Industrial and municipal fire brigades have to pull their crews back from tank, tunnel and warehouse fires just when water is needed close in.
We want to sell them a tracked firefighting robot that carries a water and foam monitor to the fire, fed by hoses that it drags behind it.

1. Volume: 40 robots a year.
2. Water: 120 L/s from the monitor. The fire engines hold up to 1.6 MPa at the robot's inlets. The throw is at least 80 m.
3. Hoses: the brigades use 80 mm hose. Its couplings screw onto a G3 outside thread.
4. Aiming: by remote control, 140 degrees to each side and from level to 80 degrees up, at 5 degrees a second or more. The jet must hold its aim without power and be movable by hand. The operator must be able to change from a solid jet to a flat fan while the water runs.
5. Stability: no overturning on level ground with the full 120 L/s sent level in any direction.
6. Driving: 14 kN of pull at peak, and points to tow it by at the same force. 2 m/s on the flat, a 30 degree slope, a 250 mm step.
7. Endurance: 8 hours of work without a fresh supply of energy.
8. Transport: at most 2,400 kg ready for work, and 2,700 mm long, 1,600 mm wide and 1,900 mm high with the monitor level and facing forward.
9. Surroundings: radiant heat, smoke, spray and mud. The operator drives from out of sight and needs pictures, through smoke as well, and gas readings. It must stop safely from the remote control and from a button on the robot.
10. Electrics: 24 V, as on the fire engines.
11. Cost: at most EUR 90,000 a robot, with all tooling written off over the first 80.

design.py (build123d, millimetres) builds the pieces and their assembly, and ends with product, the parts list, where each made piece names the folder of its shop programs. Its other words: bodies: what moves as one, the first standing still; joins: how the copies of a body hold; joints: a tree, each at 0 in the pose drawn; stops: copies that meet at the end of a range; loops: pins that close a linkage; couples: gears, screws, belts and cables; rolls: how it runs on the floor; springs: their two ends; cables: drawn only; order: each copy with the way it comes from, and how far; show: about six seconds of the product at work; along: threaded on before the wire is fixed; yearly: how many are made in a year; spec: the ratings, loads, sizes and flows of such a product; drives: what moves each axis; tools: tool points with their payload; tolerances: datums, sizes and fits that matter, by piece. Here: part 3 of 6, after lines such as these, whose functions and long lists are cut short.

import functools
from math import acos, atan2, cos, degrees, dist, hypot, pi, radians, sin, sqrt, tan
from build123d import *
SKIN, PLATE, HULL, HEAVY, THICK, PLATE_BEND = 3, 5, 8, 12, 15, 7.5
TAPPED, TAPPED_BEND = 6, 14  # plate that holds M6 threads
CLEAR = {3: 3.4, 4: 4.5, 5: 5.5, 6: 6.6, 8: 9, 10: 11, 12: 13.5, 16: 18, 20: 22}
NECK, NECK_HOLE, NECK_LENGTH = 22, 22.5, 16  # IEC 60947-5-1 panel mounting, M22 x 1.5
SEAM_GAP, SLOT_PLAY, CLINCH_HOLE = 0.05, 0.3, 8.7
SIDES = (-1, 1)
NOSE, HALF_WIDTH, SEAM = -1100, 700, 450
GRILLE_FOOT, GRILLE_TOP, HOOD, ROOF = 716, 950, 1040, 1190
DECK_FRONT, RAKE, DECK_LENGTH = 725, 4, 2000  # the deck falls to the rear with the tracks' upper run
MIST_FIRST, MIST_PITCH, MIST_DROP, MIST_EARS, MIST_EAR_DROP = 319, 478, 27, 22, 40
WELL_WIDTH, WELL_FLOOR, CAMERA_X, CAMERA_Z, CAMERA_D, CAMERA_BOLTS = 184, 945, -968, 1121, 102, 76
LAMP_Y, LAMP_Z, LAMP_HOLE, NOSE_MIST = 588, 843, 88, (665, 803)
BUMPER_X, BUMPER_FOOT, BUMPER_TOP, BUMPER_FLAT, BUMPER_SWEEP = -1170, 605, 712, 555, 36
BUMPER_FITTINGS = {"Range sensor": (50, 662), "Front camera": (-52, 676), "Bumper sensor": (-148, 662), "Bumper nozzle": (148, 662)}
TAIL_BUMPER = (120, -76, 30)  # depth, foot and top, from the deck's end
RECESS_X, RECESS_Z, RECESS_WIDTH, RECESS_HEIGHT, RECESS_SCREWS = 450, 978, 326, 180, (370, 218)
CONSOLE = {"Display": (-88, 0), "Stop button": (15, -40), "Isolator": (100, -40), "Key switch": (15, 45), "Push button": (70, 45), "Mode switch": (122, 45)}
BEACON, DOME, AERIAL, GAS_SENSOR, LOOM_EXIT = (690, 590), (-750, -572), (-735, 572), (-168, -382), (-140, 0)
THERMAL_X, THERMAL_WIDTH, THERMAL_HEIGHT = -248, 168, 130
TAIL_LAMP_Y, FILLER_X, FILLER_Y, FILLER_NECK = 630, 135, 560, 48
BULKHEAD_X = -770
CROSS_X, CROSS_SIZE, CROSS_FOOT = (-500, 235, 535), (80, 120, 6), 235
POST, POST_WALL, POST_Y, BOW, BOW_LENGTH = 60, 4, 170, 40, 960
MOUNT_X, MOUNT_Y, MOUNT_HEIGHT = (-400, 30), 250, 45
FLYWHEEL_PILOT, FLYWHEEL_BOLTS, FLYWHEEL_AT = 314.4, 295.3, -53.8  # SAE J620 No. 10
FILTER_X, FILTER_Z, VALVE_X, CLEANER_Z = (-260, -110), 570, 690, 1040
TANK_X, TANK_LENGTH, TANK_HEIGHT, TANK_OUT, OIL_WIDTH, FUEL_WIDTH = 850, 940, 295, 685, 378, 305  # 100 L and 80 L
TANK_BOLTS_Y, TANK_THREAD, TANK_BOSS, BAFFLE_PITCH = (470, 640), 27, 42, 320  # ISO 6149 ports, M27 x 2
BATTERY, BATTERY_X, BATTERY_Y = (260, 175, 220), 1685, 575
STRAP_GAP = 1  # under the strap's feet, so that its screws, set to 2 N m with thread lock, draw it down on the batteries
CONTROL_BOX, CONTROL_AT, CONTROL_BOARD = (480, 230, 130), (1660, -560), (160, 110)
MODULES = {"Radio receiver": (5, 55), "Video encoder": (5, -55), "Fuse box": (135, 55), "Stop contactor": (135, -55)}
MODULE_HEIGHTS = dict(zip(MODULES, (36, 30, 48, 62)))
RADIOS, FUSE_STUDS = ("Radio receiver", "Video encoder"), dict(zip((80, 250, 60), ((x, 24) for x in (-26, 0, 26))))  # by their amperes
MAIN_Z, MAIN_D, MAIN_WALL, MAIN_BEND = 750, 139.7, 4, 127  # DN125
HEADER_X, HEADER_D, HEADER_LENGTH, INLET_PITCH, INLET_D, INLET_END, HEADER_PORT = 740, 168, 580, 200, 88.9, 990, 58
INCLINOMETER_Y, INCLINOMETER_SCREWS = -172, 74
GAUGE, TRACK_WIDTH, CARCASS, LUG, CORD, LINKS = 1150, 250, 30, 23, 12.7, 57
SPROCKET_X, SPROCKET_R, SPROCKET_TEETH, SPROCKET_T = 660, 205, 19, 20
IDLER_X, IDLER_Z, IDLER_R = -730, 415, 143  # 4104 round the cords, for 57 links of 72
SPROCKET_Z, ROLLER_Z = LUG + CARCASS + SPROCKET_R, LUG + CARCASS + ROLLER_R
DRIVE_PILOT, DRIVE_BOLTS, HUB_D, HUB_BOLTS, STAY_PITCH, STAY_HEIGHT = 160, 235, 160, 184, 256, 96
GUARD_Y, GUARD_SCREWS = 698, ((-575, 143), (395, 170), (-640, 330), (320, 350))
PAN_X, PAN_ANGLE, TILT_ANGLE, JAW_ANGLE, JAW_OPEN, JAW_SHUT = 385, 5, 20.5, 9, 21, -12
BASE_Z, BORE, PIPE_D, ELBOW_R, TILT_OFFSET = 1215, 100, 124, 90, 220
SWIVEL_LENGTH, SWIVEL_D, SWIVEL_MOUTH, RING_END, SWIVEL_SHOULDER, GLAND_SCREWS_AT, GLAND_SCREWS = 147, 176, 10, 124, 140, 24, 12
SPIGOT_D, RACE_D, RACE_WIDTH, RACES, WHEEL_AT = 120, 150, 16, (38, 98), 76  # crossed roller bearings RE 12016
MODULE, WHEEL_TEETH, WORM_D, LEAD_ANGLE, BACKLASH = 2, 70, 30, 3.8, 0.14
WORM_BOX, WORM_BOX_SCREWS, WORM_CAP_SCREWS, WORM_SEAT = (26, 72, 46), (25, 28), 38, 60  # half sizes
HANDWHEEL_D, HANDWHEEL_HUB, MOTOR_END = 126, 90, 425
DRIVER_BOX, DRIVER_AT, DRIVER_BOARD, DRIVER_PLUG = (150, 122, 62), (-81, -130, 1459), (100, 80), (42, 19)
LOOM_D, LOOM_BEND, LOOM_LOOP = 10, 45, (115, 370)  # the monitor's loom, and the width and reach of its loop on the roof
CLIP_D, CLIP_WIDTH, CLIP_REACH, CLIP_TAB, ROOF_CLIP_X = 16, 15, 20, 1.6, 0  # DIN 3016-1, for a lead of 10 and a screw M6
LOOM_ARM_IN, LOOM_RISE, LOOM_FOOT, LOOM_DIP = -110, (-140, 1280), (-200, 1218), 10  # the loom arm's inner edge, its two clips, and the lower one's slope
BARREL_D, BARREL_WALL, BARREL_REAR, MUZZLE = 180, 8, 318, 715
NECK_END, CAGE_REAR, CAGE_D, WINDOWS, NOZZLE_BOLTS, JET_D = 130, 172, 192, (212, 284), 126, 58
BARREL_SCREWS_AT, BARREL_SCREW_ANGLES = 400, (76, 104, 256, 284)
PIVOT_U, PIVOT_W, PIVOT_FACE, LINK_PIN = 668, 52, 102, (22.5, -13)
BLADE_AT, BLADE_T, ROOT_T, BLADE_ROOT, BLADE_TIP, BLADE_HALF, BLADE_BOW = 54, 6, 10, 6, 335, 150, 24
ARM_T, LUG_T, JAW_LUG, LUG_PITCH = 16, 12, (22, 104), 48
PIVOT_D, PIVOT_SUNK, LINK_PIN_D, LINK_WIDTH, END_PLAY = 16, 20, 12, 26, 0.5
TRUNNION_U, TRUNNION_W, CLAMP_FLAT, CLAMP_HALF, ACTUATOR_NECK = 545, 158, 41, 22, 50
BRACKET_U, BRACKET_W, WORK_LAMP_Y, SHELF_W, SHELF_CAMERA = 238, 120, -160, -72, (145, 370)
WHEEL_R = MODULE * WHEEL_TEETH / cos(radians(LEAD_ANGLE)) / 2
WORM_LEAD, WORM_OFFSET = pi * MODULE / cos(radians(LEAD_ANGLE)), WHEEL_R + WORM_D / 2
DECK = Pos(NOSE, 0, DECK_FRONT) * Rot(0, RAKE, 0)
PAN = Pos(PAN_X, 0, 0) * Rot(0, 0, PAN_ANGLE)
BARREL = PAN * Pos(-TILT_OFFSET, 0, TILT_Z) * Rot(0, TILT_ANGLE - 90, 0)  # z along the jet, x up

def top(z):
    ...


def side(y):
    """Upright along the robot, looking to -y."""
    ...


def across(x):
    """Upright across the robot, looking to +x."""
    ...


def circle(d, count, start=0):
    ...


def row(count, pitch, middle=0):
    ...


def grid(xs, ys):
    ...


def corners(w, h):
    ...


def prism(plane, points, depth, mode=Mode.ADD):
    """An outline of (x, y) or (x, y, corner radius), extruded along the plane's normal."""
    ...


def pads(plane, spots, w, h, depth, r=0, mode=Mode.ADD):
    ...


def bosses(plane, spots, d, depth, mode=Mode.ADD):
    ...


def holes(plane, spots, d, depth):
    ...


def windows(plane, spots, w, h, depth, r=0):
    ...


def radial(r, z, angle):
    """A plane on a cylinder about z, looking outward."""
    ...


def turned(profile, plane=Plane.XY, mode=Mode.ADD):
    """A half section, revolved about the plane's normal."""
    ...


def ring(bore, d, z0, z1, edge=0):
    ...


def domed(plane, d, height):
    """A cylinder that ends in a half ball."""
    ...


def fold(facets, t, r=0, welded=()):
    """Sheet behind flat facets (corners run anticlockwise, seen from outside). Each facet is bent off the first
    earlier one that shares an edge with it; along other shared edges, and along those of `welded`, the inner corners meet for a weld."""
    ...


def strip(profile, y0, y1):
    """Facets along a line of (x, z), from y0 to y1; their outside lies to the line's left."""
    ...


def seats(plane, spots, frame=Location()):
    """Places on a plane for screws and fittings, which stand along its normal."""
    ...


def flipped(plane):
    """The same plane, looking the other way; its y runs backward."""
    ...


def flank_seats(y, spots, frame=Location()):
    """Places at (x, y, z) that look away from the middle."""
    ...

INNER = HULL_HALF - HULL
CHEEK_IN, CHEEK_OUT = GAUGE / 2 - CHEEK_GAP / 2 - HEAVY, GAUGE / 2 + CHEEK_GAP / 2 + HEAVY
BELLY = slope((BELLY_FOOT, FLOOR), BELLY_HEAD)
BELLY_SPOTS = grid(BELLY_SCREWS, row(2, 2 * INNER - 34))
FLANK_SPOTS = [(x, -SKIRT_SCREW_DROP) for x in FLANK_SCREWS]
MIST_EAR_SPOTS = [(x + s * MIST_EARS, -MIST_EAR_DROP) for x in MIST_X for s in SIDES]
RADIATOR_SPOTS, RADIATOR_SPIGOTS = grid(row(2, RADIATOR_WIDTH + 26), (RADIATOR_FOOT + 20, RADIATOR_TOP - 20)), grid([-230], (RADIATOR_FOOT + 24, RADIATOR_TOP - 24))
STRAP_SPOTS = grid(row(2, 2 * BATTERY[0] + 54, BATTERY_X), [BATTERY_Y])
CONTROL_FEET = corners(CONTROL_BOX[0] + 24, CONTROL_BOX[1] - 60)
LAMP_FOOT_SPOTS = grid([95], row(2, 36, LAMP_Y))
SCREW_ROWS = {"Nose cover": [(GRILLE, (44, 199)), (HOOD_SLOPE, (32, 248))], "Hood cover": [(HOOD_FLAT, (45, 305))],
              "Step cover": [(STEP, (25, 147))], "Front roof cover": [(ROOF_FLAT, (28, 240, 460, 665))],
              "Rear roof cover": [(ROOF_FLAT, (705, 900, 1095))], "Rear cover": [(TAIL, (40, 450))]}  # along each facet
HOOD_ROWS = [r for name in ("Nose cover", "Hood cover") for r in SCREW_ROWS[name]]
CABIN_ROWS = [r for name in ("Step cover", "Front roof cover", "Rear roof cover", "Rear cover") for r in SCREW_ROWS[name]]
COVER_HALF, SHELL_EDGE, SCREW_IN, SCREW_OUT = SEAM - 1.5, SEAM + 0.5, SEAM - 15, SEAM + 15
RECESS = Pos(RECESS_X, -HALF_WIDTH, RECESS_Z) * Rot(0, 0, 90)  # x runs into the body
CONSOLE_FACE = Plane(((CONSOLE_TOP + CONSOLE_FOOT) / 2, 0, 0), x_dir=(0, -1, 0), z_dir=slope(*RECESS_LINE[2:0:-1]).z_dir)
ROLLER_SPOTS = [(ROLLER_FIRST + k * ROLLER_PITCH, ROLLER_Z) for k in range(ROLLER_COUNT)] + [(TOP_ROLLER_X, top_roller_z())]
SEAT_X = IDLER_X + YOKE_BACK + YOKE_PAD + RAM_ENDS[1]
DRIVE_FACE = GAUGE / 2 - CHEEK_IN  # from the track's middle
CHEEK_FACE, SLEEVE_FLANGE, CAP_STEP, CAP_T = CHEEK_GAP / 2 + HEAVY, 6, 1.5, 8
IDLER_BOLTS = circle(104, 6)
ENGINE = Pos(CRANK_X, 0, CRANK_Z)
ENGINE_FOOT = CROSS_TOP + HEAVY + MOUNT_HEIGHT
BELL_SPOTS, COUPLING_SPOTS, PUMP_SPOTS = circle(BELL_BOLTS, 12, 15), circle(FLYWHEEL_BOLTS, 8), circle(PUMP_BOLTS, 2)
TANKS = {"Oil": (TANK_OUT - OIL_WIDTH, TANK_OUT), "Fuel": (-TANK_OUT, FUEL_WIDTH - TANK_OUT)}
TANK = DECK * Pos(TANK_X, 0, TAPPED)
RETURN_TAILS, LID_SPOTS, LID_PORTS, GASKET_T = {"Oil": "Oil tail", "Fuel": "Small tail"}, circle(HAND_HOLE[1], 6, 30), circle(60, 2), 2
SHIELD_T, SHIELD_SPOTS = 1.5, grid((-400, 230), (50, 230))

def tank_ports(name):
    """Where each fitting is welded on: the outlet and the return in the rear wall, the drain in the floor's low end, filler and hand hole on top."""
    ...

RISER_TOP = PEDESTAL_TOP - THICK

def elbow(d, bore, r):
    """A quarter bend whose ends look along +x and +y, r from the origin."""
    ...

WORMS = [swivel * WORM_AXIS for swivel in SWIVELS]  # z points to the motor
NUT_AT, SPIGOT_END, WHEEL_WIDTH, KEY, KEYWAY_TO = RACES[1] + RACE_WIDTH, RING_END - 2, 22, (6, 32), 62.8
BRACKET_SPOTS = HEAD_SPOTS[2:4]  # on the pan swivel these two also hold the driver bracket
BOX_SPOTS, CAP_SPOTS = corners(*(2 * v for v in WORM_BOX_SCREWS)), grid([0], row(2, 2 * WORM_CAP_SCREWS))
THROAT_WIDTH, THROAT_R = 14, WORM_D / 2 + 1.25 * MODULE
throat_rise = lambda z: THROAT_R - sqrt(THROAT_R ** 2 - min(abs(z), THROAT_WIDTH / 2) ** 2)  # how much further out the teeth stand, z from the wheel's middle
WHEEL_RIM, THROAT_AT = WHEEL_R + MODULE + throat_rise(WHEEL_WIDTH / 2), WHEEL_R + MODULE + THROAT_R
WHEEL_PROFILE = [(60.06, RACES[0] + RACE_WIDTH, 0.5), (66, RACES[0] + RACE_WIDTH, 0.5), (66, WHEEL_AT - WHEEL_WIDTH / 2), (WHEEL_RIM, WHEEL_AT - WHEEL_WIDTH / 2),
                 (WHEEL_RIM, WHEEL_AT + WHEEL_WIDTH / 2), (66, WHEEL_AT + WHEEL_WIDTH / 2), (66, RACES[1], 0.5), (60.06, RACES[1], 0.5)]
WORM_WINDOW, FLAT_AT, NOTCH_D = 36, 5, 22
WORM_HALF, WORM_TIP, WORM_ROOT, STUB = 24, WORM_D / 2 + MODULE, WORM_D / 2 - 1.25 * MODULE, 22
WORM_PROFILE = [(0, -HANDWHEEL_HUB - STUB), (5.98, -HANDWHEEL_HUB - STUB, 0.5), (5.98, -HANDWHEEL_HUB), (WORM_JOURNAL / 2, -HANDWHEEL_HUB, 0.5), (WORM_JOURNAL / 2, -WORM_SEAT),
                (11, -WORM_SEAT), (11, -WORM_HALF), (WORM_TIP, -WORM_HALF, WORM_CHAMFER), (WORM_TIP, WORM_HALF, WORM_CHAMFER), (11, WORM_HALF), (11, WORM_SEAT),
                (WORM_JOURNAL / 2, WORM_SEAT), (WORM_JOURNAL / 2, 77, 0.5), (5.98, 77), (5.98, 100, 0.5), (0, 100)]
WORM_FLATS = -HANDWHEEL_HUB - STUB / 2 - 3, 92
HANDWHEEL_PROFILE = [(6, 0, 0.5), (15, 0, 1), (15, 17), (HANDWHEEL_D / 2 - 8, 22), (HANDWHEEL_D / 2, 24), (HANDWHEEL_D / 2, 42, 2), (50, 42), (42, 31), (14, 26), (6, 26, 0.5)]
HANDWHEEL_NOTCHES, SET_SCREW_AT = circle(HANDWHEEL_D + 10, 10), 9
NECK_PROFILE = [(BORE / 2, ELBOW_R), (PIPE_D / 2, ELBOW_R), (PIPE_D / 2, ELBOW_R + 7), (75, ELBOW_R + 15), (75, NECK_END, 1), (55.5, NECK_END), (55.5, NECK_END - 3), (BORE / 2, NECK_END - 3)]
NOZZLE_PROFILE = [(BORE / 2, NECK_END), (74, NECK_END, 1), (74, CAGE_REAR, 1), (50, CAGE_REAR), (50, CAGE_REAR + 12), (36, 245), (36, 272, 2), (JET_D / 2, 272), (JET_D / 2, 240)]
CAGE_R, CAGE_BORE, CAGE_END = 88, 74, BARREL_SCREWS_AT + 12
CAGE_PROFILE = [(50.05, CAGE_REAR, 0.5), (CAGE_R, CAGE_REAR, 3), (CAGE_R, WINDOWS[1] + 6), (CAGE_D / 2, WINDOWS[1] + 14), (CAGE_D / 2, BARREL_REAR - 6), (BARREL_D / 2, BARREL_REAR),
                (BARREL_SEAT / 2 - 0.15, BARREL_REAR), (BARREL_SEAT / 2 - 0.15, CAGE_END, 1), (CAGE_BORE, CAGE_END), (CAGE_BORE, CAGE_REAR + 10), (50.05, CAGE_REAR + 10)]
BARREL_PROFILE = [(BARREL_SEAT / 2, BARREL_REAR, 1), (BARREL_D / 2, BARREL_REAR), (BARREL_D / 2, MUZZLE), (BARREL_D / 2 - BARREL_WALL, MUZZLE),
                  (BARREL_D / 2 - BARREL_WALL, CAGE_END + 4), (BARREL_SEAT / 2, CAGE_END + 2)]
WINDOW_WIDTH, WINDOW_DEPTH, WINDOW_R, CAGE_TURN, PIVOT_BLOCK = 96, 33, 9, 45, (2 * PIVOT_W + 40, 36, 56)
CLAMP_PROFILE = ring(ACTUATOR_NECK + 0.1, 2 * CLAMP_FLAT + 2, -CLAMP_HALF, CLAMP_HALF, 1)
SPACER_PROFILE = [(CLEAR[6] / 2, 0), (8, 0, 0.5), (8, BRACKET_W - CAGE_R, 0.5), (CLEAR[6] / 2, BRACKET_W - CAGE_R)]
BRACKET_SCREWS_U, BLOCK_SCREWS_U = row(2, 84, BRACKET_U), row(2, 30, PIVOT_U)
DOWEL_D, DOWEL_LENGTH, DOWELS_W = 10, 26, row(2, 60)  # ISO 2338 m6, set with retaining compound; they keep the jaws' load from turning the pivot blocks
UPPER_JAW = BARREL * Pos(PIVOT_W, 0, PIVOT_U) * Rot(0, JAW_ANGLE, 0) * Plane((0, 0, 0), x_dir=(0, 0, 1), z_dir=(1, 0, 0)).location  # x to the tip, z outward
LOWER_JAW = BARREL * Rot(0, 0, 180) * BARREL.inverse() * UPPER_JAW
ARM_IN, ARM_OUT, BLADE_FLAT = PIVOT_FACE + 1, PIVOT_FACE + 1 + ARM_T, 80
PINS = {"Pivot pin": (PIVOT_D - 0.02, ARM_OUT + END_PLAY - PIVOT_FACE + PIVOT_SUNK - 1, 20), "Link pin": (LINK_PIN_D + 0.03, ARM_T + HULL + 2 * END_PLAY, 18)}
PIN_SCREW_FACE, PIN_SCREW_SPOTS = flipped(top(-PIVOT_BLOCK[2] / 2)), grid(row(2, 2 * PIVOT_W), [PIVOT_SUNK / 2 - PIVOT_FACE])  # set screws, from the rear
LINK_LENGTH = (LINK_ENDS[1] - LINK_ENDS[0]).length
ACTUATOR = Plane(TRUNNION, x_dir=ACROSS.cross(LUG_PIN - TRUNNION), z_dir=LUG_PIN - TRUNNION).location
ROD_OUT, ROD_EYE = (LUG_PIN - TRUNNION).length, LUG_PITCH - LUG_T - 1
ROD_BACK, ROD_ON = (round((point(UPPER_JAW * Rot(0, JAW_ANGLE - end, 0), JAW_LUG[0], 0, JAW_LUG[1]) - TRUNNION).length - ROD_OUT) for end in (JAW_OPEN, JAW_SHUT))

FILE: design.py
def tooth_gap(z):
    pressure = atan2(tan(radians(20)), cos(radians(LEAD_ANGLE)))
    base, root, twist = WHEEL_R * cos(pressure), WHEEL_R - 1.25 * MODULE + throat_rise(z), z * tan(radians(LEAD_ANGLE)) / WHEEL_R
    involute = lambda a: tan(a) - a
    tooth = lambda r: (pi / 2 + (2 * throat_rise(z) * tan(radians(20)) - BACKLASH / 2) / MODULE) / WHEEL_TEETH + involute(pressure) - involute(acos(base / r))
    at = lambda r, a: (r * cos(a + twist), r * sin(a + twist))
    flanks = [[at(r, a) for r in row(3, (WHEEL_RIM + 0.5 - root) / 2, (WHEEL_RIM + 0.5 + root) / 2) for a in [2 * pi / WHEEL_TEETH - tooth(r) if far else tooth(r)]] for far in (False, True)]
    with BuildSketch(top(WHEEL_AT + z), mode=Mode.PRIVATE) as s:
        with BuildLine():
            for flank in flanks:
                ThreePointArc(*flank)
            for end in (0, 2):
                Line(flanks[0][end], flanks[1][end])
        make_face()
    return s.sketch.face()


def make_worm_wheel():
    """The teeth are throated: they wrap round the worm and meet it along a line. 360 MPa on the flanks at rated torque."""
    bands = [row(5, THROAT_WIDTH / 4), *[(s * THROAT_WIDTH / 2, s * (WHEEL_WIDTH + 1) / 2) for s in SIDES]]
    with BuildPart() as gap:
        for band in bands:
            loft([tooth_gap(z) for z in band])
    with BuildPart() as p:
        turned(WHEEL_PROFILE)
        with Locations((0, 0, WHEEL_AT)):
            Torus(THROAT_AT, THROAT_R, mode=Mode.SUBTRACT)
        with PolarLocations(0, WHEEL_TEETH):
            add(gap.part, mode=Mode.SUBTRACT)
        windows(top(RACES[1]), [(KEYWAY_TO - 4, 0)], 8, KEY[0] + 0.04, RACES[1])
    return p.part


def worm_gap(r):
    """Half the width of the worm's groove."""
    return WORM_LEAD / 4 + BACKLASH / 4 + (r - WORM_D / 2) * tan(radians(20))


def make_worm():
    with BuildSketch(Plane.XZ) as groove:
        Polygon(*[(r, s * worm_gap(r)) for r, s in ((WORM_ROOT, -1), (WORM_TIP + 0.5, -1), (WORM_TIP + 0.5, 1), (WORM_ROOT, 1))], align=None)
    turn = Solid.sweep(groove.sketch.face(), Wire([Edge.make_helix(WORM_LEAD, WORM_LEAD, WORM_D / 2)]), is_frenet=True)
    with BuildPart() as p:
        turned(WORM_PROFILE, Plane.XY.rotated((0, 0, 90)))
        for k in range(-5, 5):
            add(Pos(0, 0, k * WORM_LEAD) * turn, mode=Mode.SUBTRACT)
        windows(across(FLAT_AT + 1), [(0, z) for z in WORM_FLATS], 14, STUB, 1)  # flats for set screw and motor
    return p.part


def make_worm_box():
    """In the worm's frame: z along the worm, x toward the wheel. It is packed with grease."""
    x, length, y = WORM_BOX
    with BuildPart() as p:
        pads(top(-length), [(0, 0)], 2 * x, 2 * y, 2 * length)
        holes(side(-y), [(WORM_OFFSET, 0)], SWIVEL_D, 2 * y)
        turned([(0, -length), (21, -length), (20, 1 - length), (20, length - 1), (21, length), (0, length)], mode=Mode.SUBTRACT)  # bearings 7203 B, face to face
        for end in (top(length), flipped(top(-length))):
            holes(end, CAP_SPOTS, 5, 12)
        holes(across(x), [(b, a) for a, b in BOX_SPOTS], CLEAR[6], 2 * x)
    return p.part


def make_worm_cap():
    with BuildPart() as p:
        pads(top(WORM_BOX[1]), [(0, 0)], 2 * WORM_BOX[0], 2 * WORM_BOX[2] + 4, HEAVY, 8)
        holes(top(WORM_BOX[1] + HEAVY), [(0, 0)], 32, HEAVY)
        holes(top(WORM_BOX[1] + HEAVY), CAP_SPOTS, CLEAR[5], HEAVY)
    return p.part


def make_gearmotor():
    face = WORM_BOX[1]
    with BuildPart() as p:
        pads(top(face), [(0, 0)], 2 * WORM_BOX[0], 2 * WORM_BOX[2] + 4, HULL, 8)
        turned([(0, face), (26, face), (26, 104), (33, 108), (33, 200, 1), (31, 200),
                (31, MOTOR_END - 60), (33, MOTOR_END - 60), (33, MOTOR_END, 8), (0, MOTOR_END)])  # gear, motor, encoder
        turned([(0, face), (16, face), (16, face + 4), (12.05, face + 4), (12.05, 104), (0, 104)], mode=Mode.SUBTRACT)
        holes(top(face + HULL), CAP_SPOTS, CLEAR[5], HULL)
    return p.part


def make_gearmotor_output():
    with BuildPart() as p:
        turned([(0, 100), (6, 100), (6, 82, 0.5), (12, 82), (12, 103.9), (0, 103.9)])
        pads(top(82), [(6.02, 0)], 2, 9, 19)
    return p.part


def make_handwheel():
    with BuildPart() as p:
        turned(HANDWHEEL_PROFILE)
        holes(top(42), HANDWHEEL_NOTCHES, NOTCH_D, 42)
        holes(across(15), [(0, SET_SCREW_AT)], 5, 15)
    return p.part


def make_elbow():
    with BuildPart() as p:
        elbow(PIPE_D, BORE, ELBOW_R)
    return p.part


def return_bend(d, bore):
    """A half turn about the origin, with a straight leg as long as a swivel on its +x side."""
    with BuildSketch(side(0)) as s:
        with Locations((TILT_OFFSET / 2, 0)):
            Circle(d / 2)
            if bore:
                Circle(bore / 2, mode=Mode.SUBTRACT)
    revolve(s.sketch, Axis.Z, 180)
    extrude(s.sketch, amount=SWIVEL_LENGTH, dir=(0, -1, 0))


def make_return_bend():
    with BuildPart() as p:
        return_bend(PIPE_D, BORE)
    return p.part


def make_nozzle_neck():
    with BuildPart() as p:
        turned(NECK_PROFILE)
        holes(top(NECK_END), circle(NOZZLE_BOLTS, 6), 8, 19)
    return p.part


def make_nozzle():
    with BuildPart() as p:
        turned(NOZZLE_PROFILE)
        holes(top(CAGE_REAR), circle(NOZZLE_BOLTS, 6), CLEAR[8], CAGE_REAR - NECK_END)
    return p.part


def make_air_cage():
    with BuildPart() as p:
        turned(CAGE_PROFILE)
        for angle in range(0, 360, 90):
            windows(radial(CAGE_R, sum(WINDOWS) / 2, angle), [(0, 0)], WINDOWS[1] - WINDOWS[0], WINDOW_WIDTH, WINDOW_DEPTH, WINDOW_R)
        holes(top(CAGE_REAR + 10), circle(NOZZLE_BOLTS, 6), CLEAR[8], 10)
        for angle in BARREL_SCREW_ANGLES:
            holes(radial(BARREL_D / 2, BARREL_SCREWS_AT, angle - CAGE_TURN), [(0, 0)], 6, 18)
        holes(radial(CAGE_R, 0, -CAGE_TURN), grid(BRACKET_SCREWS_U, [0]), 6, 16)
    return p.part


def make_barrel():
    r = BARREL_D / 2
    with BuildPart() as p:
        turned(BARREL_PROFILE)
        for angle in BARREL_SCREW_ANGLES:
            holes(radial(r, BARREL_SCREWS_AT, angle), [(0, 0)], CLEAR[6], 10)
        for angle in (90, 270):
            holes(radial(r, 0, angle), grid(BLOCK_SCREWS_U, [0]), 8, 10)
        holes(side(-r), grid(DOWELS_W, [PIVOT_U]), DOWEL_D, BARREL_D)
    return p.part


def make_pivot_block():
    width, thick, length = PIVOT_BLOCK
    with BuildPart() as p:
        pads(top(-length / 2), [(0, PIVOT_FACE - thick / 2)], width, thick, length)
        holes(top(length / 2), [(0, 0)], BARREL_D, length)
        face = flipped(side(PIVOT_FACE))
        holes(face, grid([0], row(2, 30)), CLEAR[8], 20)
        holes(face, grid(row(2, 2 * PIVOT_W), [0]), PIVOT_D, PIVOT_SUNK)
        holes(face, grid(DOWELS_W, [0]), DOWEL_D, thick)
        holes(PIN_SCREW_FACE, PIN_SCREW_SPOTS, 5, length / 2)
    return p.part


def make_block_dowel():
    with BuildPart() as p:
        turned([(0, 0), (DOWEL_D / 2, 0, 1), (DOWEL_D / 2, DOWEL_LENGTH, 1), (0, DOWEL_LENGTH)])
    return p.part


def pin_profile(name):
    d, length, head = PINS[name]
    return [(0, -length), (d / 2, -length, 0.8), (d / 2, 0), (head / 2, 0), (head / 2, 3, 0.8), (0, 3)]


def make_pivot_pin():
    with BuildPart() as p:
        turned(pin_profile("Pivot pin"))
    return p.part


def make_link_pin():
    with BuildPart() as p:
        turned(pin_profile("Link pin"))
    return p.part


def blade_section(x, half, bow, low, high):
    with BuildSketch(across(x)) as s:
        with BuildLine():
            for z in (low, high):
                ThreePointArc((-half, z), (0, z - bow), (half, z)) if bow else Line((-half, z), (half, z))
            for y in (-half, half):
                Line((y, low), (y, high))
        make_face()
    return s.sketch.face()


def make_jaw(drilled=True):
    outer = BLADE_AT + ROOT_T
    with BuildPart() as p:
        prism(across(-40), [(-ARM_OUT, -40), (-ARM_IN, -40), (-ARM_IN, BLADE_AT, 6), (ARM_IN, BLADE_AT, 6), (ARM_IN, -40), (ARM_OUT, -40), (ARM_OUT, outer, 6), (-ARM_OUT, outer, 6)], BLADE_FLAT + 40)
        prism(side(ARM_OUT), [(BLADE_ROOT, outer), (BLADE_ROOT, BLADE_AT - 8), (-36, -2, 14), (-36, -38, 20), (36, -38, 20), (36, 10, 20), (BLADE_FLAT, BLADE_AT - 8), (BLADE_FLAT, outer)], 2 * ARM_OUT, Mode.INTERSECT)
        loft([blade_section(BLADE_FLAT, ARM_OUT - 6, 0, BLADE_AT, outer), blade_section(BLADE_TIP, BLADE_HALF, BLADE_BOW, BLADE_AT, BLADE_AT + BLADE_T)], ruled=True)
        for s in SIDES:
            fence = Plane((150, s * 50, 0), x_dir=(150, s * 82, 0), z_dir=(s * 82, -150, 0)).offset(-BLADE_T / 2)  # keeps the fan of water in
            up = fence.y_dir.Z
            prism(fence, [(x, z * up) for x, z in ((0, 51.5), (85, 49.5), (171, 53.5), (171, 13), (60, -7), (0, 28))], BLADE_T)
            fillet(p.edges(Select.NEW).sort_by(SortBy.LENGTH)[-2:], 2)
            prism(side((s * LUG_PITCH + LUG_T) / 2), [(BLADE_ROOT, outer - 4), (105, outer - 4), (JAW_LUG[0] + 20, JAW_LUG[1] + 16, 16), (BLADE_ROOT, JAW_LUG[1] + 16, 14)], LUG_T)
            fillet(p.edges(Select.NEW).filter_by(Axis.X), 2)
        if drilled:
            holes(side(-ARM_OUT), [(0, 0)], PIVOT_D + 2, 2 * ARM_OUT)  # bushes
            holes(side(-ARM_OUT), [(s * LINK_PIN[0], LINK_PIN[1]) for s in SIDES], LINK_PIN_D, 2 * ARM_OUT)
            holes(side(-ARM_IN), [JAW_LUG], 10, 2 * ARM_IN)
    return p.part


def make_jaw_link():
    with BuildPart() as p:
        pads(top(0), [(LINK_LENGTH / 2, 0)], LINK_LENGTH + LINK_WIDTH, LINK_WIDTH, HULL, LINK_WIDTH / 2)
        holes(top(HULL), [(0, 0), (LINK_LENGTH, 0)], LINK_PIN_D + 2, HULL)  # bushes
    return p.part


def make_actuator_lug():
    foot = sqrt((BARREL_D / 2) ** 2 - (CLAMP_FLAT + 1) ** 2)
    with BuildPart() as p:
        prism(side(HULL / 2), [(foot, -40), (TRUNNION_W + 18, -18, 15), (TRUNNION_W + 18, 18, 15), (foot, 40)], HULL)
        holes(side(-HULL / 2), [(TRUNNION_W, 0)], LINK_PIN_D + 2, HULL)
    return p.part


def make_actuator_clamp():
    with BuildPart() as p:
        turned(CLAMP_PROFILE)
        for angle, d in ((90, LINK_PIN_D), (270, LINK_PIN_D), (0, 6)):
            holes(radial(CLAMP_FLAT + 1, 0, angle), [(0, 0)], d, 19)
        Box(4 * CLAMP_FLAT, 2 * CLAMP_FLAT, 2 * CLAMP_HALF, mode=Mode.INTERSECT)  # flats for the lugs
    return p.part


def make_actuator():
    with BuildPart() as p:
        turned([(0, -170), (36, -170, 6), (36, -CLAMP_HALF, 2), (ACTUATOR_NECK / 2, -CLAMP_HALF), (ACTUATOR_NECK / 2, 36, 1), (17, 36), (17, 85, 1), (10.05, 85),
                (10.05, ROD_ON + 10), (13.05, ROD_ON + 10), (13.05, ROD_BACK), (0, ROD_BACK)])
    return p.part


def make_actuator_nut():
    with BuildPart() as p:
        turned([(ACTUATOR_NECK / 2, 0), (30.5, 0), (35, 2.5), (35, 11, 0.5), (ACTUATOR_NECK / 2, 11)])
        for angle in range(0, 360, 90):
            windows(radial(35, 5.5, angle), [(0, 0)], 12, 6, 2.5)
    return p.part


def make_actuator_rod():
    with BuildPart() as p:
        turned([(0, 0), (13, 0), (13, 10), (10, 10), (10, ROD_OUT), (0, ROD_OUT)])
        bosses(side(ROD_EYE / 2), [(0, ROD_OUT)], 26, ROD_EYE)
        holes(side(-ROD_EYE / 2), [(0, ROD_OUT)], 12, ROD_EYE)
    return p.part


def make_lamp_bracket():
    with BuildPart() as p:
        prism(across(0), [(45, -54, 8), (45, 54, 8), (-45, 54, 20), (WORK_LAMP_Y - 22, 18, 14), (WORK_LAMP_Y - 22, -18, 14), (-45, -54, 20)], PLATE)
        holes(across(PLATE), grid([0], row(2, 84)), CLEAR[6], PLATE)
        holes(across(PLATE), [(WORK_LAMP_Y, 0)], CLEAR[8], PLATE)
    return p.part


def make_bracket_spacer():
    with BuildPart() as p:
        turned(SPACER_PROFILE)
    return p.part


def make_camera_shelf():
    edge = sqrt((BARREL_D / 2) ** 2 - SHELF_W ** 2)
    with BuildPart() as p:
        prism(across(SHELF_W - PLATE), [(edge, -48), (SHELF_CAMERA[0] + 36, -48, 8), (SHELF_CAMERA[0] + 36, 48, 8), (edge, 48)], PLATE)
        holes(across(SHELF_W), [(SHELF_CAMERA[0], 0)], CLEAR[8], PLATE)
    return p.part


LOOM_ARM = side(CLIP_D / 2)
ARM_CLIPS = [LOOM_ARM.location * Pos(*at) * Rot(0, 0, angle) for at, angle in ((LOOM_RISE, -90), (LOOM_FOOT, LOOM_DIP))]


def make_driver_bracket():
    """Its arm carries the loom down in front of the swivel, and lets it go just over the roof, below the pan's gearmotor and handwheel."""
    (x, y, z), (w, h, _), foot = DRIVER_AT, DRIVER_BOX, BASE_Z + SWIVEL_SHOULDER
    x0, x1 = x - w / 2, x + w / 2
    arm, knee, toe, heel = LOOM_ARM.origin.Y, LOOM_RISE[1], LOOM_FOOT[0] - CLIP_WIDTH, LOOM_FOOT[1] - 4
    sole = [(x1, y), (x0, y), (x0, arm), (LOOM_ARM_IN, arm), (LOOM_ARM_IN, -10), (-82, -28), (-62, -28), (-50, -45), (-30, -60), (-18, -94), (x1, -98)]
    with BuildPart() as p:
        fold([[(x0, y, foot), (x1, y, foot), (x1, y, z + h / 2), (x0, y, z + h / 2)], [(*c, foot) for c in sole],
              [(LOOM_ARM_IN, arm, foot), (x0, arm, foot), (x0, arm, knee), (LOOM_ARM_IN, arm, knee)]], PLATE, 7)
        prism(LOOM_ARM, [(LOOM_ARM_IN, knee), (x0, knee), (toe, heel + 34, 8), (toe, heel, 5), (x0, heel, 20), (LOOM_ARM_IN, knee - 16, 20)], -PLATE)
        for clip in ARM_CLIPS:
            holes(Plane(clip), [(0, CLIP_REACH)], CLEAR[6], PLATE)
        holes(top(foot + PLATE), [(-a, -b) for a, b in BRACKET_SPOTS], CLEAR[6], PLATE)
        holes(side(y), [(x + a, z + b) for a, b in DRIVER_SPOTS], CLEAR[5], PLATE)
    return p.part


# ======================================================================== Electrics
BOX_FLOOR, BOX_LID, BOARD_AT = 8, 6, 16
DRIVER_SPOTS, CONTROL_BOARD_X = corners(120, 50), -145
DRIVER_GLANDS = [radial(DRIVER_BOX[0] / 2, 34, a).location * Pos(0, y) for a in (180, 0) for y in row(2, 2 * DRIVER_PLUG[1])]
CONTROL_GLANDS = [radial(CONTROL_BOX[1] / 2, 85, 90).location * Pos(0, y) for y in row(13, 35)]
MODULE_SPOTS = [(x + s * 57, y) for x, y in MODULES.values() for s in SIDES]
lid_spots = lambda box: corners(box[0] - 16, box[1] - 16)
board_spots = lambda board, x=0: [(x + a, b) for a, b in corners(board[0] - 10, board[1] - 10)]


def enclosure(box, board, glands):
    w, h, depth = box
    pads(top(0), [(0, 0)], w, h, depth, 8)
    windows(top(depth), [(0, 0)], w - 8, h - 8, depth - BOX_FLOOR, 5)
    bosses(top(BOX_FLOOR), lid_spots(box), 14, depth - BOX_FLOOR)
    bosses(top(BOX_FLOOR), board, 7, BOARD_AT - BOX_FLOOR)
    holes(top(depth), lid_spots(box), 5, 16)
    holes(top(BOARD_AT), board, 3, 9)
    for gland in glands:
        holes(Plane(gland), [(0, 0)], 16, 4)


def lid(box):
    pads(top(box[2]), [(0, 0)], *box[:2], BOX_LID, 8)
    holes(top(box[2] + BOX_LID), lid_spots(box), CLEAR[5], BOX_LID)


def make_driver_box():
    with BuildPart() as p:
        enclosure(DRIVER_BOX, board_spots(DRIVER_BOARD), DRIVER_GLANDS)
        bosses(top(BOX_FLOOR), DRIVER_SPOTS, 12, 4)
        holes(flipped(top(0)), DRIVER_SPOTS, 5, 9)  # blind, from the back
    return p.part


def make_driver_lid():
    with BuildPart() as p:
        lid(DRIVER_BOX)
    return p.part


def make_control_box():
    with BuildPart() as p:
        enclosure(CONTROL_BOX, board_spots(CONTROL_BOARD, CONTROL_BOARD_X), CONTROL_GLANDS)
        pads(top(0), CONTROL_FEET, 28, 26, 6, 4)
        holes(top(6), CONTROL_FEET, CLEAR[6], 6)
        holes(top(BOX_FLOOR), MODULE_SPOTS, 4, 6)
    return p.part


def make_control_lid():
    with BuildPart() as p:
        lid(CONTROL_BOX)
    return p.part


def bare_board(size):
    pads(top(0), [(0, 0)], *size, 1.6)
    holes(top(1.6), board_spots(size), 3.2, 1.6)


def make_driver_board():
    with BuildPart() as p:
        bare_board(DRIVER_BOARD)
    return p.part


def make_control_board():
    with BuildPart() as p:
        bare_board(CONTROL_BOARD)
    return p.part

def make_module(name):
    height = MODULE_HEIGHTS[name]
    with BuildPart() as p:
        pads(top(0), [(0, 0)], 126, 70, 3, 4)
        pads(top(3), [(0, 0)], 100, 70, height - 3, 4)
        pads(top(height), [(-25, 0)], 22, 40, 12, 3)  # keyed socket
        if name in RADIOS:
            bosses(top(height), [(25, 0)], 11, 12)  # TNC aerial socket
        holes(top(3), grid(row(2, 114), [0]), CLEAR[4], 3)
    return p.part


def make_battery():
    with BuildPart() as p:
        pads(top(0), [(0, 0)], *BATTERY, 8)
        bosses(top(BATTERY[2]), grid(row(2, 190), [-58]), 18, 18)
    return p.part


def make_battery_fuse():
    """Clamps on the plus pole; each lead leaves from the stud on its own fuse."""
    with BuildPart() as p:
        pads(top(0), [(0, 0)], 32, 34, 18, 6)
        pads(top(0), [FUSE_STUDS[250]], 78, 26, 18, 4)
        holes(top(18), [(0, 0)], 18, 18)
        pads(top(18), FUSE_STUDS.values(), 22, 22, 12, 2)
        bosses(top(30), FUSE_STUDS.values(), 8, 10)
    return p.part


def make_battery_frame():
    with BuildPart() as p:
        pads(top(0), [(BATTERY_X, BATTERY_Y)], 2 * BATTERY[0] + 84, BATTERY[1] + 26, HULL, 6)
        windows(top(HULL), [(BATTERY_X, BATTERY_Y)], 2 * BATTERY[0] + SLOT_PLAY, BATTERY[1] + SLOT_PLAY, HULL, 4)
        holes(top(HULL), STRAP_SPOTS, 6, HULL)
    return p.part


def make_battery_strap():
    (x0, x1), foot, h = row(2, 2 * BATTERY[0] + 12, BATTERY_X), HULL + STRAP_GAP + SKIN, BATTERY[2] + SKIN
    with BuildPart() as p:
        fold(strip([(x0 - 36, foot), (x0, foot), (x0, h), (x1, h), (x1, foot), (x1 + 36, foot)], BATTERY_Y - 25, BATTERY_Y + 25), SKIN)
        holes(top(foot), STRAP_SPOTS, CLEAR[6], SKIN)
    return p.part


def make_fitting(*profile, bore=0):
    """A round unit that is held in its panel by a threaded neck and a nut."""
    with BuildPart() as p:
        turned([(bore / 2, -NECK_LENGTH), (NECK / 2, -NECK_LENGTH, 1), (NECK / 2, 0), *profile, (bore / 2, profile[-1][1])])
    return p.part


def make_cased_fitting(w, h, depth, window):
    with BuildPart() as p:
        bosses(top(0), [(0, 0)], NECK, -NECK_LENGTH)
        pads(top(0), [(0, 0)], w, h, depth, 6)
        windows(*window, 2, 2)
    return p.part


def make_dome(d, foot, height):
    with BuildPart() as p:
        domed(top(foot), d, height)
    return p.part


def make_disc(d, z, t):
    with BuildPart() as p:
        bosses(top(z), [(0, 0)], d, t)
    return p.part


def make_thermal_window():
    with BuildPart() as p:
        pads(across(-25), [(0, 64)], 96, 56, 2, 2)
    return p.part


def make_display_glass():
    with BuildPart() as p:
        pads(top(20), [(0, 22)], 92, 66, 2, 2)
    return p.part


def make_gas_sensor():
    with BuildPart() as p:
        bosses(top(0), [(0, 0)], NECK, -NECK_LENGTH)
        pads(top(0), [(0, 0)], 80, 76, 4, 5)
        pads(top(4), [(0, 0)], 54, 54, 44, 4)
        holes(across(-24), grid(row(2, 24), [28]), 14, 3)
    return p.part


def make_inclinometer():
    """Hangs under the pedestal plate, with its plug to the left."""
    with BuildPart() as p:
        pads(top(0), [(0, 0)], INCLINOMETER_SCREWS + 16, 40, 4, 5)
        pads(top(0), [(0, 0)], 56, 40, 24, 4)
        bosses(side(-20), [(0, 14)], 12, 14)
        holes(top(4), grid(row(2, INCLINOMETER_SCREWS), [0]), CLEAR[6], 4)
    return p.part


def lamp_head(plane, d):
    turned([(0, -56), (d / 2 - 16, -56), (d / 2 - 2, -30), (d / 2 - 2, -14), (d / 2, -14), (d / 2, 0, 2), (d / 2 - 8, 0), (d / 2 - 8, -6), (0, -6)], plane)
    bosses(plane.offset(-14), circle(d - 4, 4, 45), 11, 14)


def make_lamp_lens(d):
    with BuildPart() as p:
        bosses(top(-6), [(0, 0)], d - 16, 4)
        for spot in [(0, 0), *circle(0.55 * d, 6)]:
            turned([(0, -4), (4, -4), (0.125 * d, -2), (0, -2)], Plane((*spot, 0)), Mode.SUBTRACT)
    return p.part


HEADLAMP_D, WORK_LAMP_D = 94, 104
HEADLAMP = DECK * Pos(LAMP_FOOT_SPOTS[0][0], 0, TAPPED)
HEADLAMP_FACE = HEADLAMP.inverse() * Pos(NOSE + 7, 0, LAMP_Z) * Rot(0, -90, 0)
WORK_LAMP_FACE = Plane((28, 0, 85), x_dir=(0, 0, 1), z_dir=(1, 0, 0))


def make_headlamp():
    with BuildPart() as p:
        lamp_head(Plane(HEADLAMP_FACE), HEADLAMP_D)
        pads(top(0), [(-28, 0)], 86, 60, 4, 5)  # stirrup
        pads(top(4), [(-62, 0)], 12, 44, 85)
        holes(top(4), grid([0], row(2, 36)), CLEAR[6], 4)
    return p.part


def make_work_lamp():
    with BuildPart() as p:
        lamp_head(WORK_LAMP_FACE, WORK_LAMP_D)
        for angle in range(0, 360, 15):
            windows(Plane(WORK_LAMP_FACE.location * radial(WORK_LAMP_D / 2, -41, angle).location), [(0, 0)], 32, 5, 18)  # cooling fins
        pads(top(0), [(0, 0)], 30, 40, 42, 4)
        bosses(top(0), [(0, 0)], 8, -16)
    return p.part


def make_barrel_camera():
    with BuildPart() as p:
        turned([(0, -50), (28, -50, 4), (28, 44), (30, 44), (30, 56, 1), (22, 56), (22, 50), (0, 50)], Plane((0, 0, 40), x_dir=(0, 0, 1), z_dir=(1, 0, 0)))
        pads(top(0), [(0, 0)], 40, 26, 16, 4)
        bosses(top(0), [(0, 0)], 8, -16)
    return p.part


def make_junction_box():
    with BuildPart() as p:
        pads(top(0), [(0, 0)], 100, 24, 4, 5)
        pads(top(0), [(0, 0)], 68, 82, 58, 4)
        bosses(across(-42), grid(row(2, 44), [32]), 14, 84)  # glands
        holes(top(4), grid(row(2, 84), [0]), CLEAR[6], 4)
    return p.part


def make_mist_nozzle():
    drop = MIST_DROP - MIST_EAR_DROP
    with BuildPart() as p:
        prism(top(-10), [(-MIST_EARS - 9, drop - 8, 4), (MIST_EARS + 9, drop - 8, 4), (MIST_EARS + 9, drop + 6, 4), (10, 12, 4), (-10, 12, 4), (-MIST_EARS - 9, drop + 6, 4)], 10)
        turned([(0, -24), (6, -24), (6, -10), (7, -10), (7, 12, 3), (0, 12)])
        holes(top(12), [(0, 0)], 2, 36)
        holes(top(0), grid(row(2, 2 * MIST_EARS), [drop]), 6, 10)
    return p.part


CAMERA_SPLIT, HEAD_WIDTH = 1003 - WELL_FLOOR, 54


def make_camera_base():
    with BuildPart() as p:
        turned([(0, 0), (CAMERA_D / 2 + 1, 0, 1), (CAMERA_D / 2 + 1, CAMERA_SPLIT, 1.5), (20, CAMERA_SPLIT), (20, CAMERA_SPLIT + 20), (24, CAMERA_SPLIT + 20), (24, CAMERA_SPLIT + 26), (0, CAMERA_SPLIT + 26)])
        holes(flipped(top(0)), circle(CAMERA_BOLTS, 4, 45), 6, 14)
    return p.part


def make_camera_body():
    """The origin lies where the two axes cross."""
    foot = WELL_FLOOR + CAMERA_SPLIT - CAMERA_Z
    with BuildPart() as p:
        domed(top(foot + 0.1), CAMERA_D, CAMERA_D / 2 - foot - 0.1)
        turned([(0, foot), (20.05, foot), (20.05, foot + 19.9), (24.1, foot + 19.9), (24.1, foot + 26.1), (0, foot + 26.1)], mode=Mode.SUBTRACT)
        holes(side(-HEAD_WIDTH / 2 - 0.1), [(0, 0)], CAMERA_D + 3, HEAD_WIDTH + 0.2)
        windows(across(-25), [(0, -50)], HEAD_WIDTH - 6, 60, 30, 22)
        holes(side(-38), [(0, 0)], 20.1, 76)
        turned(ring(CAMERA_D - 1.6, CAMERA_D + 2, foot + 14, foot + 15), mode=Mode.SUBTRACT)  # seam of the housing
        for face in (side(-CAMERA_D / 2), flipped(side(CAMERA_D / 2))):
            holes(face, [(0, face.y_dir.Z * z) for z in (-12, -55)], 5, 2)
    return p.part


def make_camera_head():
    with BuildPart() as p:
        Sphere(CAMERA_D / 2)
        Box(2 * CAMERA_D, HEAD_WIDTH, 2 * CAMERA_D, mode=Mode.INTERSECT)
        bosses(side(37.9), [(0, 0)], 20, 75.8)
        holes(across(-42), [(0, 0)], 42, 12)
        holes(top(0).rotated((0, -48, 0)).offset(CAMERA_D / 2), [(0, 0)], 16, 2)  # infrared lamp
    return p.part


# ======================================================================== Standard parts
HEADS = {3: (5.5, 3), 4: (7, 4), 5: (8.5, 5), 6: (10, 6), 8: (13, 8), 10: (16, 10), 12: (18, 12)}
HEXAGONS = {6: (10, 4), 8: (13, 5.3), 10: (16, 6.4), 12: (18, 7.5), 16: (24, 10), 20: (30, 12.5)}


def hexagon(plane, flats, depth, mode=Mode.ADD):
    prism(plane, circle(flats / cos(radians(30)), 6), depth, mode)


@functools.cache
def make_screw(name):
    standard, size = name.split()
    d, length = map(int, size[1:].split("x"))
    with BuildPart() as p:
        turned([(0, -length), (d / 2, -length, 0.1 * min(d, 6)), (d / 2, 0), (0, 0)])
        if standard == "ISO4017":
            hexagon(top(0), *HEXAGONS[d])
        elif standard == "ISO4762":
            turned([(0, 0), (HEADS[d][0] / 2, 0), (HEADS[d][0] / 2, d, 0.08 * d), (0, d)])
            hexagon(top(d), 0.8 * d, -0.5 * d, Mode.SUBTRACT)
        elif standard == "ISO7380":
            with BuildSketch(Plane.XZ):
                with BuildLine():
                    Polyline((0.35 * d, 0.55 * d), (0, 0.55 * d), (0, 0), (0.875 * d, 0), (0.875 * d, 0.08 * d))
                    RadiusArc((0.875 * d, 0.08 * d), (0.35 * d, 0.55 * d), -d)
                make_face()
            revolve(axis=Axis.Z)
            hexagon(top(0.55 * d), 0.55 * d, -0.35 * d, Mode.SUBTRACT)
        else:
            hexagon(top(0), 0.5 * d, -0.4 * d, Mode.SUBTRACT)
    return p.part


ROD_PIN = (LUG_PITCH + LUG_T, 13)  # ISO 7379 M8: the length of its shoulder of 10, and of its thread


def make_rod_pin():
    shoulder, tip = ROD_PIN
    with BuildPart() as p:
        turned([(0, -shoulder - tip), (4, -shoulder - tip, 0.6), (4, -shoulder), (4.99, -shoulder), (4.99, 0), (8, 0), (8, 7, 0.6), (0, 7)])
        hexagon(top(7), 5, -4, Mode.SUBTRACT)
    return p.part


def make_nut(d, flats, height):
    with BuildPart() as p:
        hexagon(top(0), flats, height)
        holes(top(height), [(0, 0)], d, height)
    return p.part


def make_lock_nut(d, flats, height, overall):
    with BuildPart() as p:
        hexagon(top(0), flats, height)
        turned([(0, height), (0.47 * flats, height), (0.4 * flats, overall), (0, overall)])
        holes(top(overall), [(0, 0)], d, overall)
    return p.part


def make_recess_nut():
    with BuildPart() as p:
        turned([(3, -0.9), (CLINCH_HOLE / 2, -0.9), (CLINCH_HOLE / 2, 0), (5.5, 0), (5.5, 4), (3, 4)])
    return p.part


def make_grommet(bore, hole, panel):
    with BuildPart() as p:
        turned([(bore / 2, -panel - 3), (hole / 2, -panel - 3), (hole / 2 + 1.5, -panel), (hole / 2, -panel), (hole / 2, 0), (hole / 2 + 3, 0), (hole / 2 + 3, 3, 1), (bore / 2, 3)])
    return p.part


def make_ring(bore, d, width):
    with BuildPart() as p:
        turned(ring(bore, d, 0, width))
    return p.part


def make_o_ring(bore, cord):
    with BuildPart() as p:
        Torus((bore + cord) / 2, cord / 2)
    return p.part


def make_key():
    with BuildPart() as p:
        pads(across(SPIGOT_D / 2 - 3.5), [(0, WHEEL_AT)], *KEY, KEY[0], KEY[0] / 2)
    return p.part


def make_cable_gland():
    with BuildPart() as p:
        turned([(5.2, -8), (8, -8), (8, 0), (7.6, 0), (7.6, 5.5), (10.6, 5.5), (10.6, 19), (7.6, 25), (5.2, 25)])
        hexagon(top(0), 19, 3.5)
        holes(top(4), [(0, 0)], 10.4, 4)
    return p.part


def make_loom_clip():
    """The loom runs along x, over the origin."""
    half = CLIP_WIDTH / 2
    with BuildPart() as p:
        bosses(across(-half), [(0, CLIP_D / 2)], CLIP_D, CLIP_WIDTH)
        prism(top(0), [(-half, 0), (half, 0), (half, CLIP_REACH + half, 5), (-half, CLIP_REACH + half, 5)], CLIP_TAB)
        holes(across(half), [(0, CLIP_D / 2)], LOOM_D, CLIP_WIDTH)
        holes(top(CLIP_TAB), [(0, CLIP_REACH)], CLEAR[6], CLIP_TAB)
    return p.part


# ======================================================================== Where each copy sits
HERE, OVER, LYING = Location(), Rot(180, 0, 0), Rot(90, 0, 0)
TRACKS = [Pos(0, s * GAUGE / 2, 0) for s in SIDES]
ROLLERS = [t * Pos(x, 0, z) * LYING for t in TRACKS for x, z in ROLLER_SPOTS]
YOKES = [t * Pos(IDLER_X, 0, IDLER_Z) for t in TRACKS]
IDLERS = [y * LYING for y in YOKES]
DRIVES = [Pos(SPROCKET_X, s * CHEEK_IN, SPROCKET_Z) * Rot(-90 * s, 0, 0) for s in SIDES]
HUBS = [d * Rot(0, 0, 90 * s) for d, s in zip(DRIVES, SIDES)]
REARWARD, FORWARD = Rot(0, 90, 0), Rot(0, -90, 0)
ADJUSTERS = [t * Pos(SEAT_X, 0, IDLER_Z) * FORWARD * Rot(0, 0, 90 - 90 * s) for t, s in zip(TRACKS, SIDES)]
TAIL_BAR = DECK * Pos(DECK_LENGTH, 0, 0)
CONTROL = DECK * Pos(*CONTROL_AT, TAPPED)
DRIVER = PAN * Pos(*DRIVER_AT) * LYING
LOOM_CLIPS = [Pos(ROOF_CLIP_X, 0, ROOF), *[PAN * clip for clip in ARM_CLIPS]]
CAMERA = Pos(CAMERA_X, 0, CAMERA_Z)
INCLINOMETER = Pos(PAN_X, INCLINOMETER_Y, RISER_TOP) * Rot(0, 180, 0)
CAGE = BARREL * Rot(0, 0, CAGE_TURN)
BRACKET = BARREL * Pos(BRACKET_W, 0, BRACKET_U)
ON_BARREL = Plane((0, 0, 0), x_dir=(0, 0, 1), z_dir=(1, 0, 0)).location  # x along the jet, z up
WORK_LAMP = BRACKET * Pos(PLATE, WORK_LAMP_Y, 0) * ON_BARREL
SHELF = BARREL * Pos(0, 0, SHELF_CAMERA[1])
BARREL_CAMERA = SHELF * Pos(SHELF_W, SHELF_CAMERA[0], 0) * ON_BARREL
BLOCKS = [BARREL * Pos(0, 0, PIVOT_U) * Rot(0, 0, a) for a in (180, 0)]
LINK_EYES = [seat for jaw, x in ((UPPER_JAW, 1), (LOWER_JAW, -1)) for s in SIDES for seat in flank_seats(-x * s * (ARM_OUT + END_PLAY), [(x * LINK_PIN[0], LINK_PIN[1])], jaw)]
LINK_EYES += [ACTUATOR * radial(CLAMP_FLAT + 1, 0, a).location for a in (270, 90)]  # the actuator's trunnions
HEADLAMPS = [Pos(0, s * LAMP_Y, 0) * HEADLAMP for s in SIDES]
HANDWHEELS = [worm * OVER * Pos(0, 0, HANDWHEEL_HUB) for worm in WORMS]
HEADER_ENDS = [Pos(HEADER_X, s * HEADER_LENGTH / 2, MAIN_Z) * Rot(-90 * s, 0, 0) for s in SIDES]
FILLERS = seats(top(ROOF), grid([FILLER_X], row(2, 2 * FILLER_Y)))  # fuel on the left, oil on the right
PORTS = {port: [TANK * tank_ports(name)[port] for name in TANKS] for port in tank_ports("Oil")}
TANK_LIDS = [ring_seat * Pos(0, 0, HULL + GASKET_T) for ring_seat in PORTS["hand hole"]]
BAFFLES = [TANK * Pos(x, y + s * FUEL_WIDTH / 2, SKIN) for name in TANKS for x, y, s in zip(row(2, BAFFLE_PITCH), TANKS[name], (1, -1))]  # staggered in the wider tank
SHIELD_SEATS = seats(side(TANKS["Oil"][0]), SHIELD_SPOTS, TANK)
CLEANER_X, COOLER_X = CROSS_X[1] - POST / 2 - HEAVY, BULKHEAD_X - TAPPED
BATTERIES = seats(top(TAPPED), grid(row(2, BATTERY[0], BATTERY_X), [BATTERY_Y]), DECK)
FILTERS = [Pos(x, -INNER, FILTER_Z) * Rot(0, 0, 180) for x in FILTER_X]


def both_ends(frames, z=0):
    return [f * turn * Pos(0, 0, z) for f in frames for turn in (HERE, OVER)]


def on_each(frames, plane, spots):
    return [seat for f in frames for seat in seats(plane, spots, f)]


def in_panel(thickness, places):
    return [(place, thickness) for place in places]


FITTINGS = {  # place and the panel's thickness
    **{name: in_panel(PLATE, [Pos(BUMPER_X, *at) * FORWARD]) for name, at in BUMPER_FITTINGS.items()},
    "Nose nozzle": in_panel(SKIN, [Pos(NOSE, s * NOSE_MIST[0], NOSE_MIST[1]) * FORWARD for s in SIDES]),
    "Dome base": in_panel(SKIN, [Pos(*DOME, HOOD)]),
    "Aerial base": in_panel(SKIN, [Pos(*AERIAL, HOOD)]),
    "Beacon base": in_panel(SKIN, [Pos(BEACON[0], s * BEACON[1], ROOF) for s in SIDES]),
    "Gas sensor": in_panel(SKIN, [Pos(*GAS_SENSOR, ROOF)]),
    "Loom gland": in_panel(SKIN, [Pos(*LOOM_EXIT, ROOF)]),
    "Thermal camera": in_panel(SKIN, [Pos(THERMAL_X + 45, 0, ROOF)]),
    "Tail lamp": in_panel(PLATE, seats(top(TAIL_BUMPER[2]), grid([TAIL_BUMPER[0] / 2], row(2, 2 * TAIL_LAMP_Y)), TAIL_BAR)),
    **{name: in_panel(SKIN, seats(CONSOLE_FACE, [at], RECESS)) for name, at in CONSOLE.items()}}

SCREWS = {
    **{name + " screw": ("ISO7380 M6x10", [s for plane, xs in rows for s in seats(plane, grid(xs, row(2, 2 * SCREW_IN)))]) for name, rows in SCREW_ROWS.items()},
    "Shell screw": ("ISO7380 M6x10", [seat for s in SIDES for plane, xs in HOOD_ROWS + CABIN_ROWS for seat in seats(plane, grid(xs, [s * SCREW_OUT]))]),
    "Flank screw": ("ISO7380 M6x10", [seat for s in SIDES for seat in flank_seats(s * HALF_WIDTH, FLANK_SPOTS, DECK)]),
    "Mist screw": ("ISO7380 M6x16", [seat for s in SIDES for seat in flank_seats(s * HALF_WIDTH, MIST_EAR_SPOTS, DECK)]),
    "Recess screw": ("ISO7380 M6x10", flank_seats(-HALF_WIDTH - SKIN, [(RECESS_X + x, RECESS_Z + z) for x, z in corners(*RECESS_SCREWS)])),
    "Belly screw": ("ISO7380 M8x16", seats(BELLY.offset(PLATE), BELLY_SPOTS)),
    "Guard screw": ("ISO7380 M8x16", [seat for s in SIDES for seat in flank_seats(s * GUARD_Y, GUARD_SCREWS)]),
    "Camera screw": ("ISO4762 M6x12", seats(flipped(top(WELL_FLOOR - SKIN)), circle(CAMERA_BOLTS, 4, 45), Pos(CAMERA_X, 0, 0))),
    "Headlamp screw": ("ISO4017 M6x10", on_each(HEADLAMPS, top(4), grid([0], row(2, 36)))),
    "Roller screw": ("ISO4017 M12x45", both_ends(ROLLERS, CHEEK_FACE + SLEEVE_FLANGE)),
    "Idler screw": ("ISO4017 M12x45", both_ends(IDLERS, CHEEK_FACE + CAP_T)),
    "Rim screw": ("ISO4762 M10x30", on_each(both_ends(IDLERS), top(42 + THICK), IDLER_BOLTS)),
    "Drive screw": ("ISO4762 M12x30", on_each(DRIVES, top(16), circle(DRIVE_BOLTS, 8, 22.5))),
    "Sprocket screw": ("ISO4762 M12x35", on_each(HUBS, top(DRIVE_FACE + SPROCKET_T / 2), circle(HUB_BOLTS, 9))),
    "Mount screw": ("ISO4017 M12x30", seats(top(ENGINE_FOOT + HEAVY), grid(MOUNT_X, row(2, 2 * MOUNT_Y)))),
    "Coupling screw": ("ISO4762 M10x25", seats(top(10), COUPLING_SPOTS, ENGINE * across(FLYWHEEL_AT).location)),
    "Bell screw": ("ISO4762 M10x30", seats(across(HEAVY), BELL_SPOTS, ENGINE)),
    "Pump screw": ("ISO4762 M12x30", seats(across(HEAVY + 18), PUMP_SPOTS, ENGINE)),
    "Radiator screw": ("ISO4017 M6x10", [Pos(COOLER_X - 4, *s) * FORWARD for s in RADIATOR_SPOTS]),
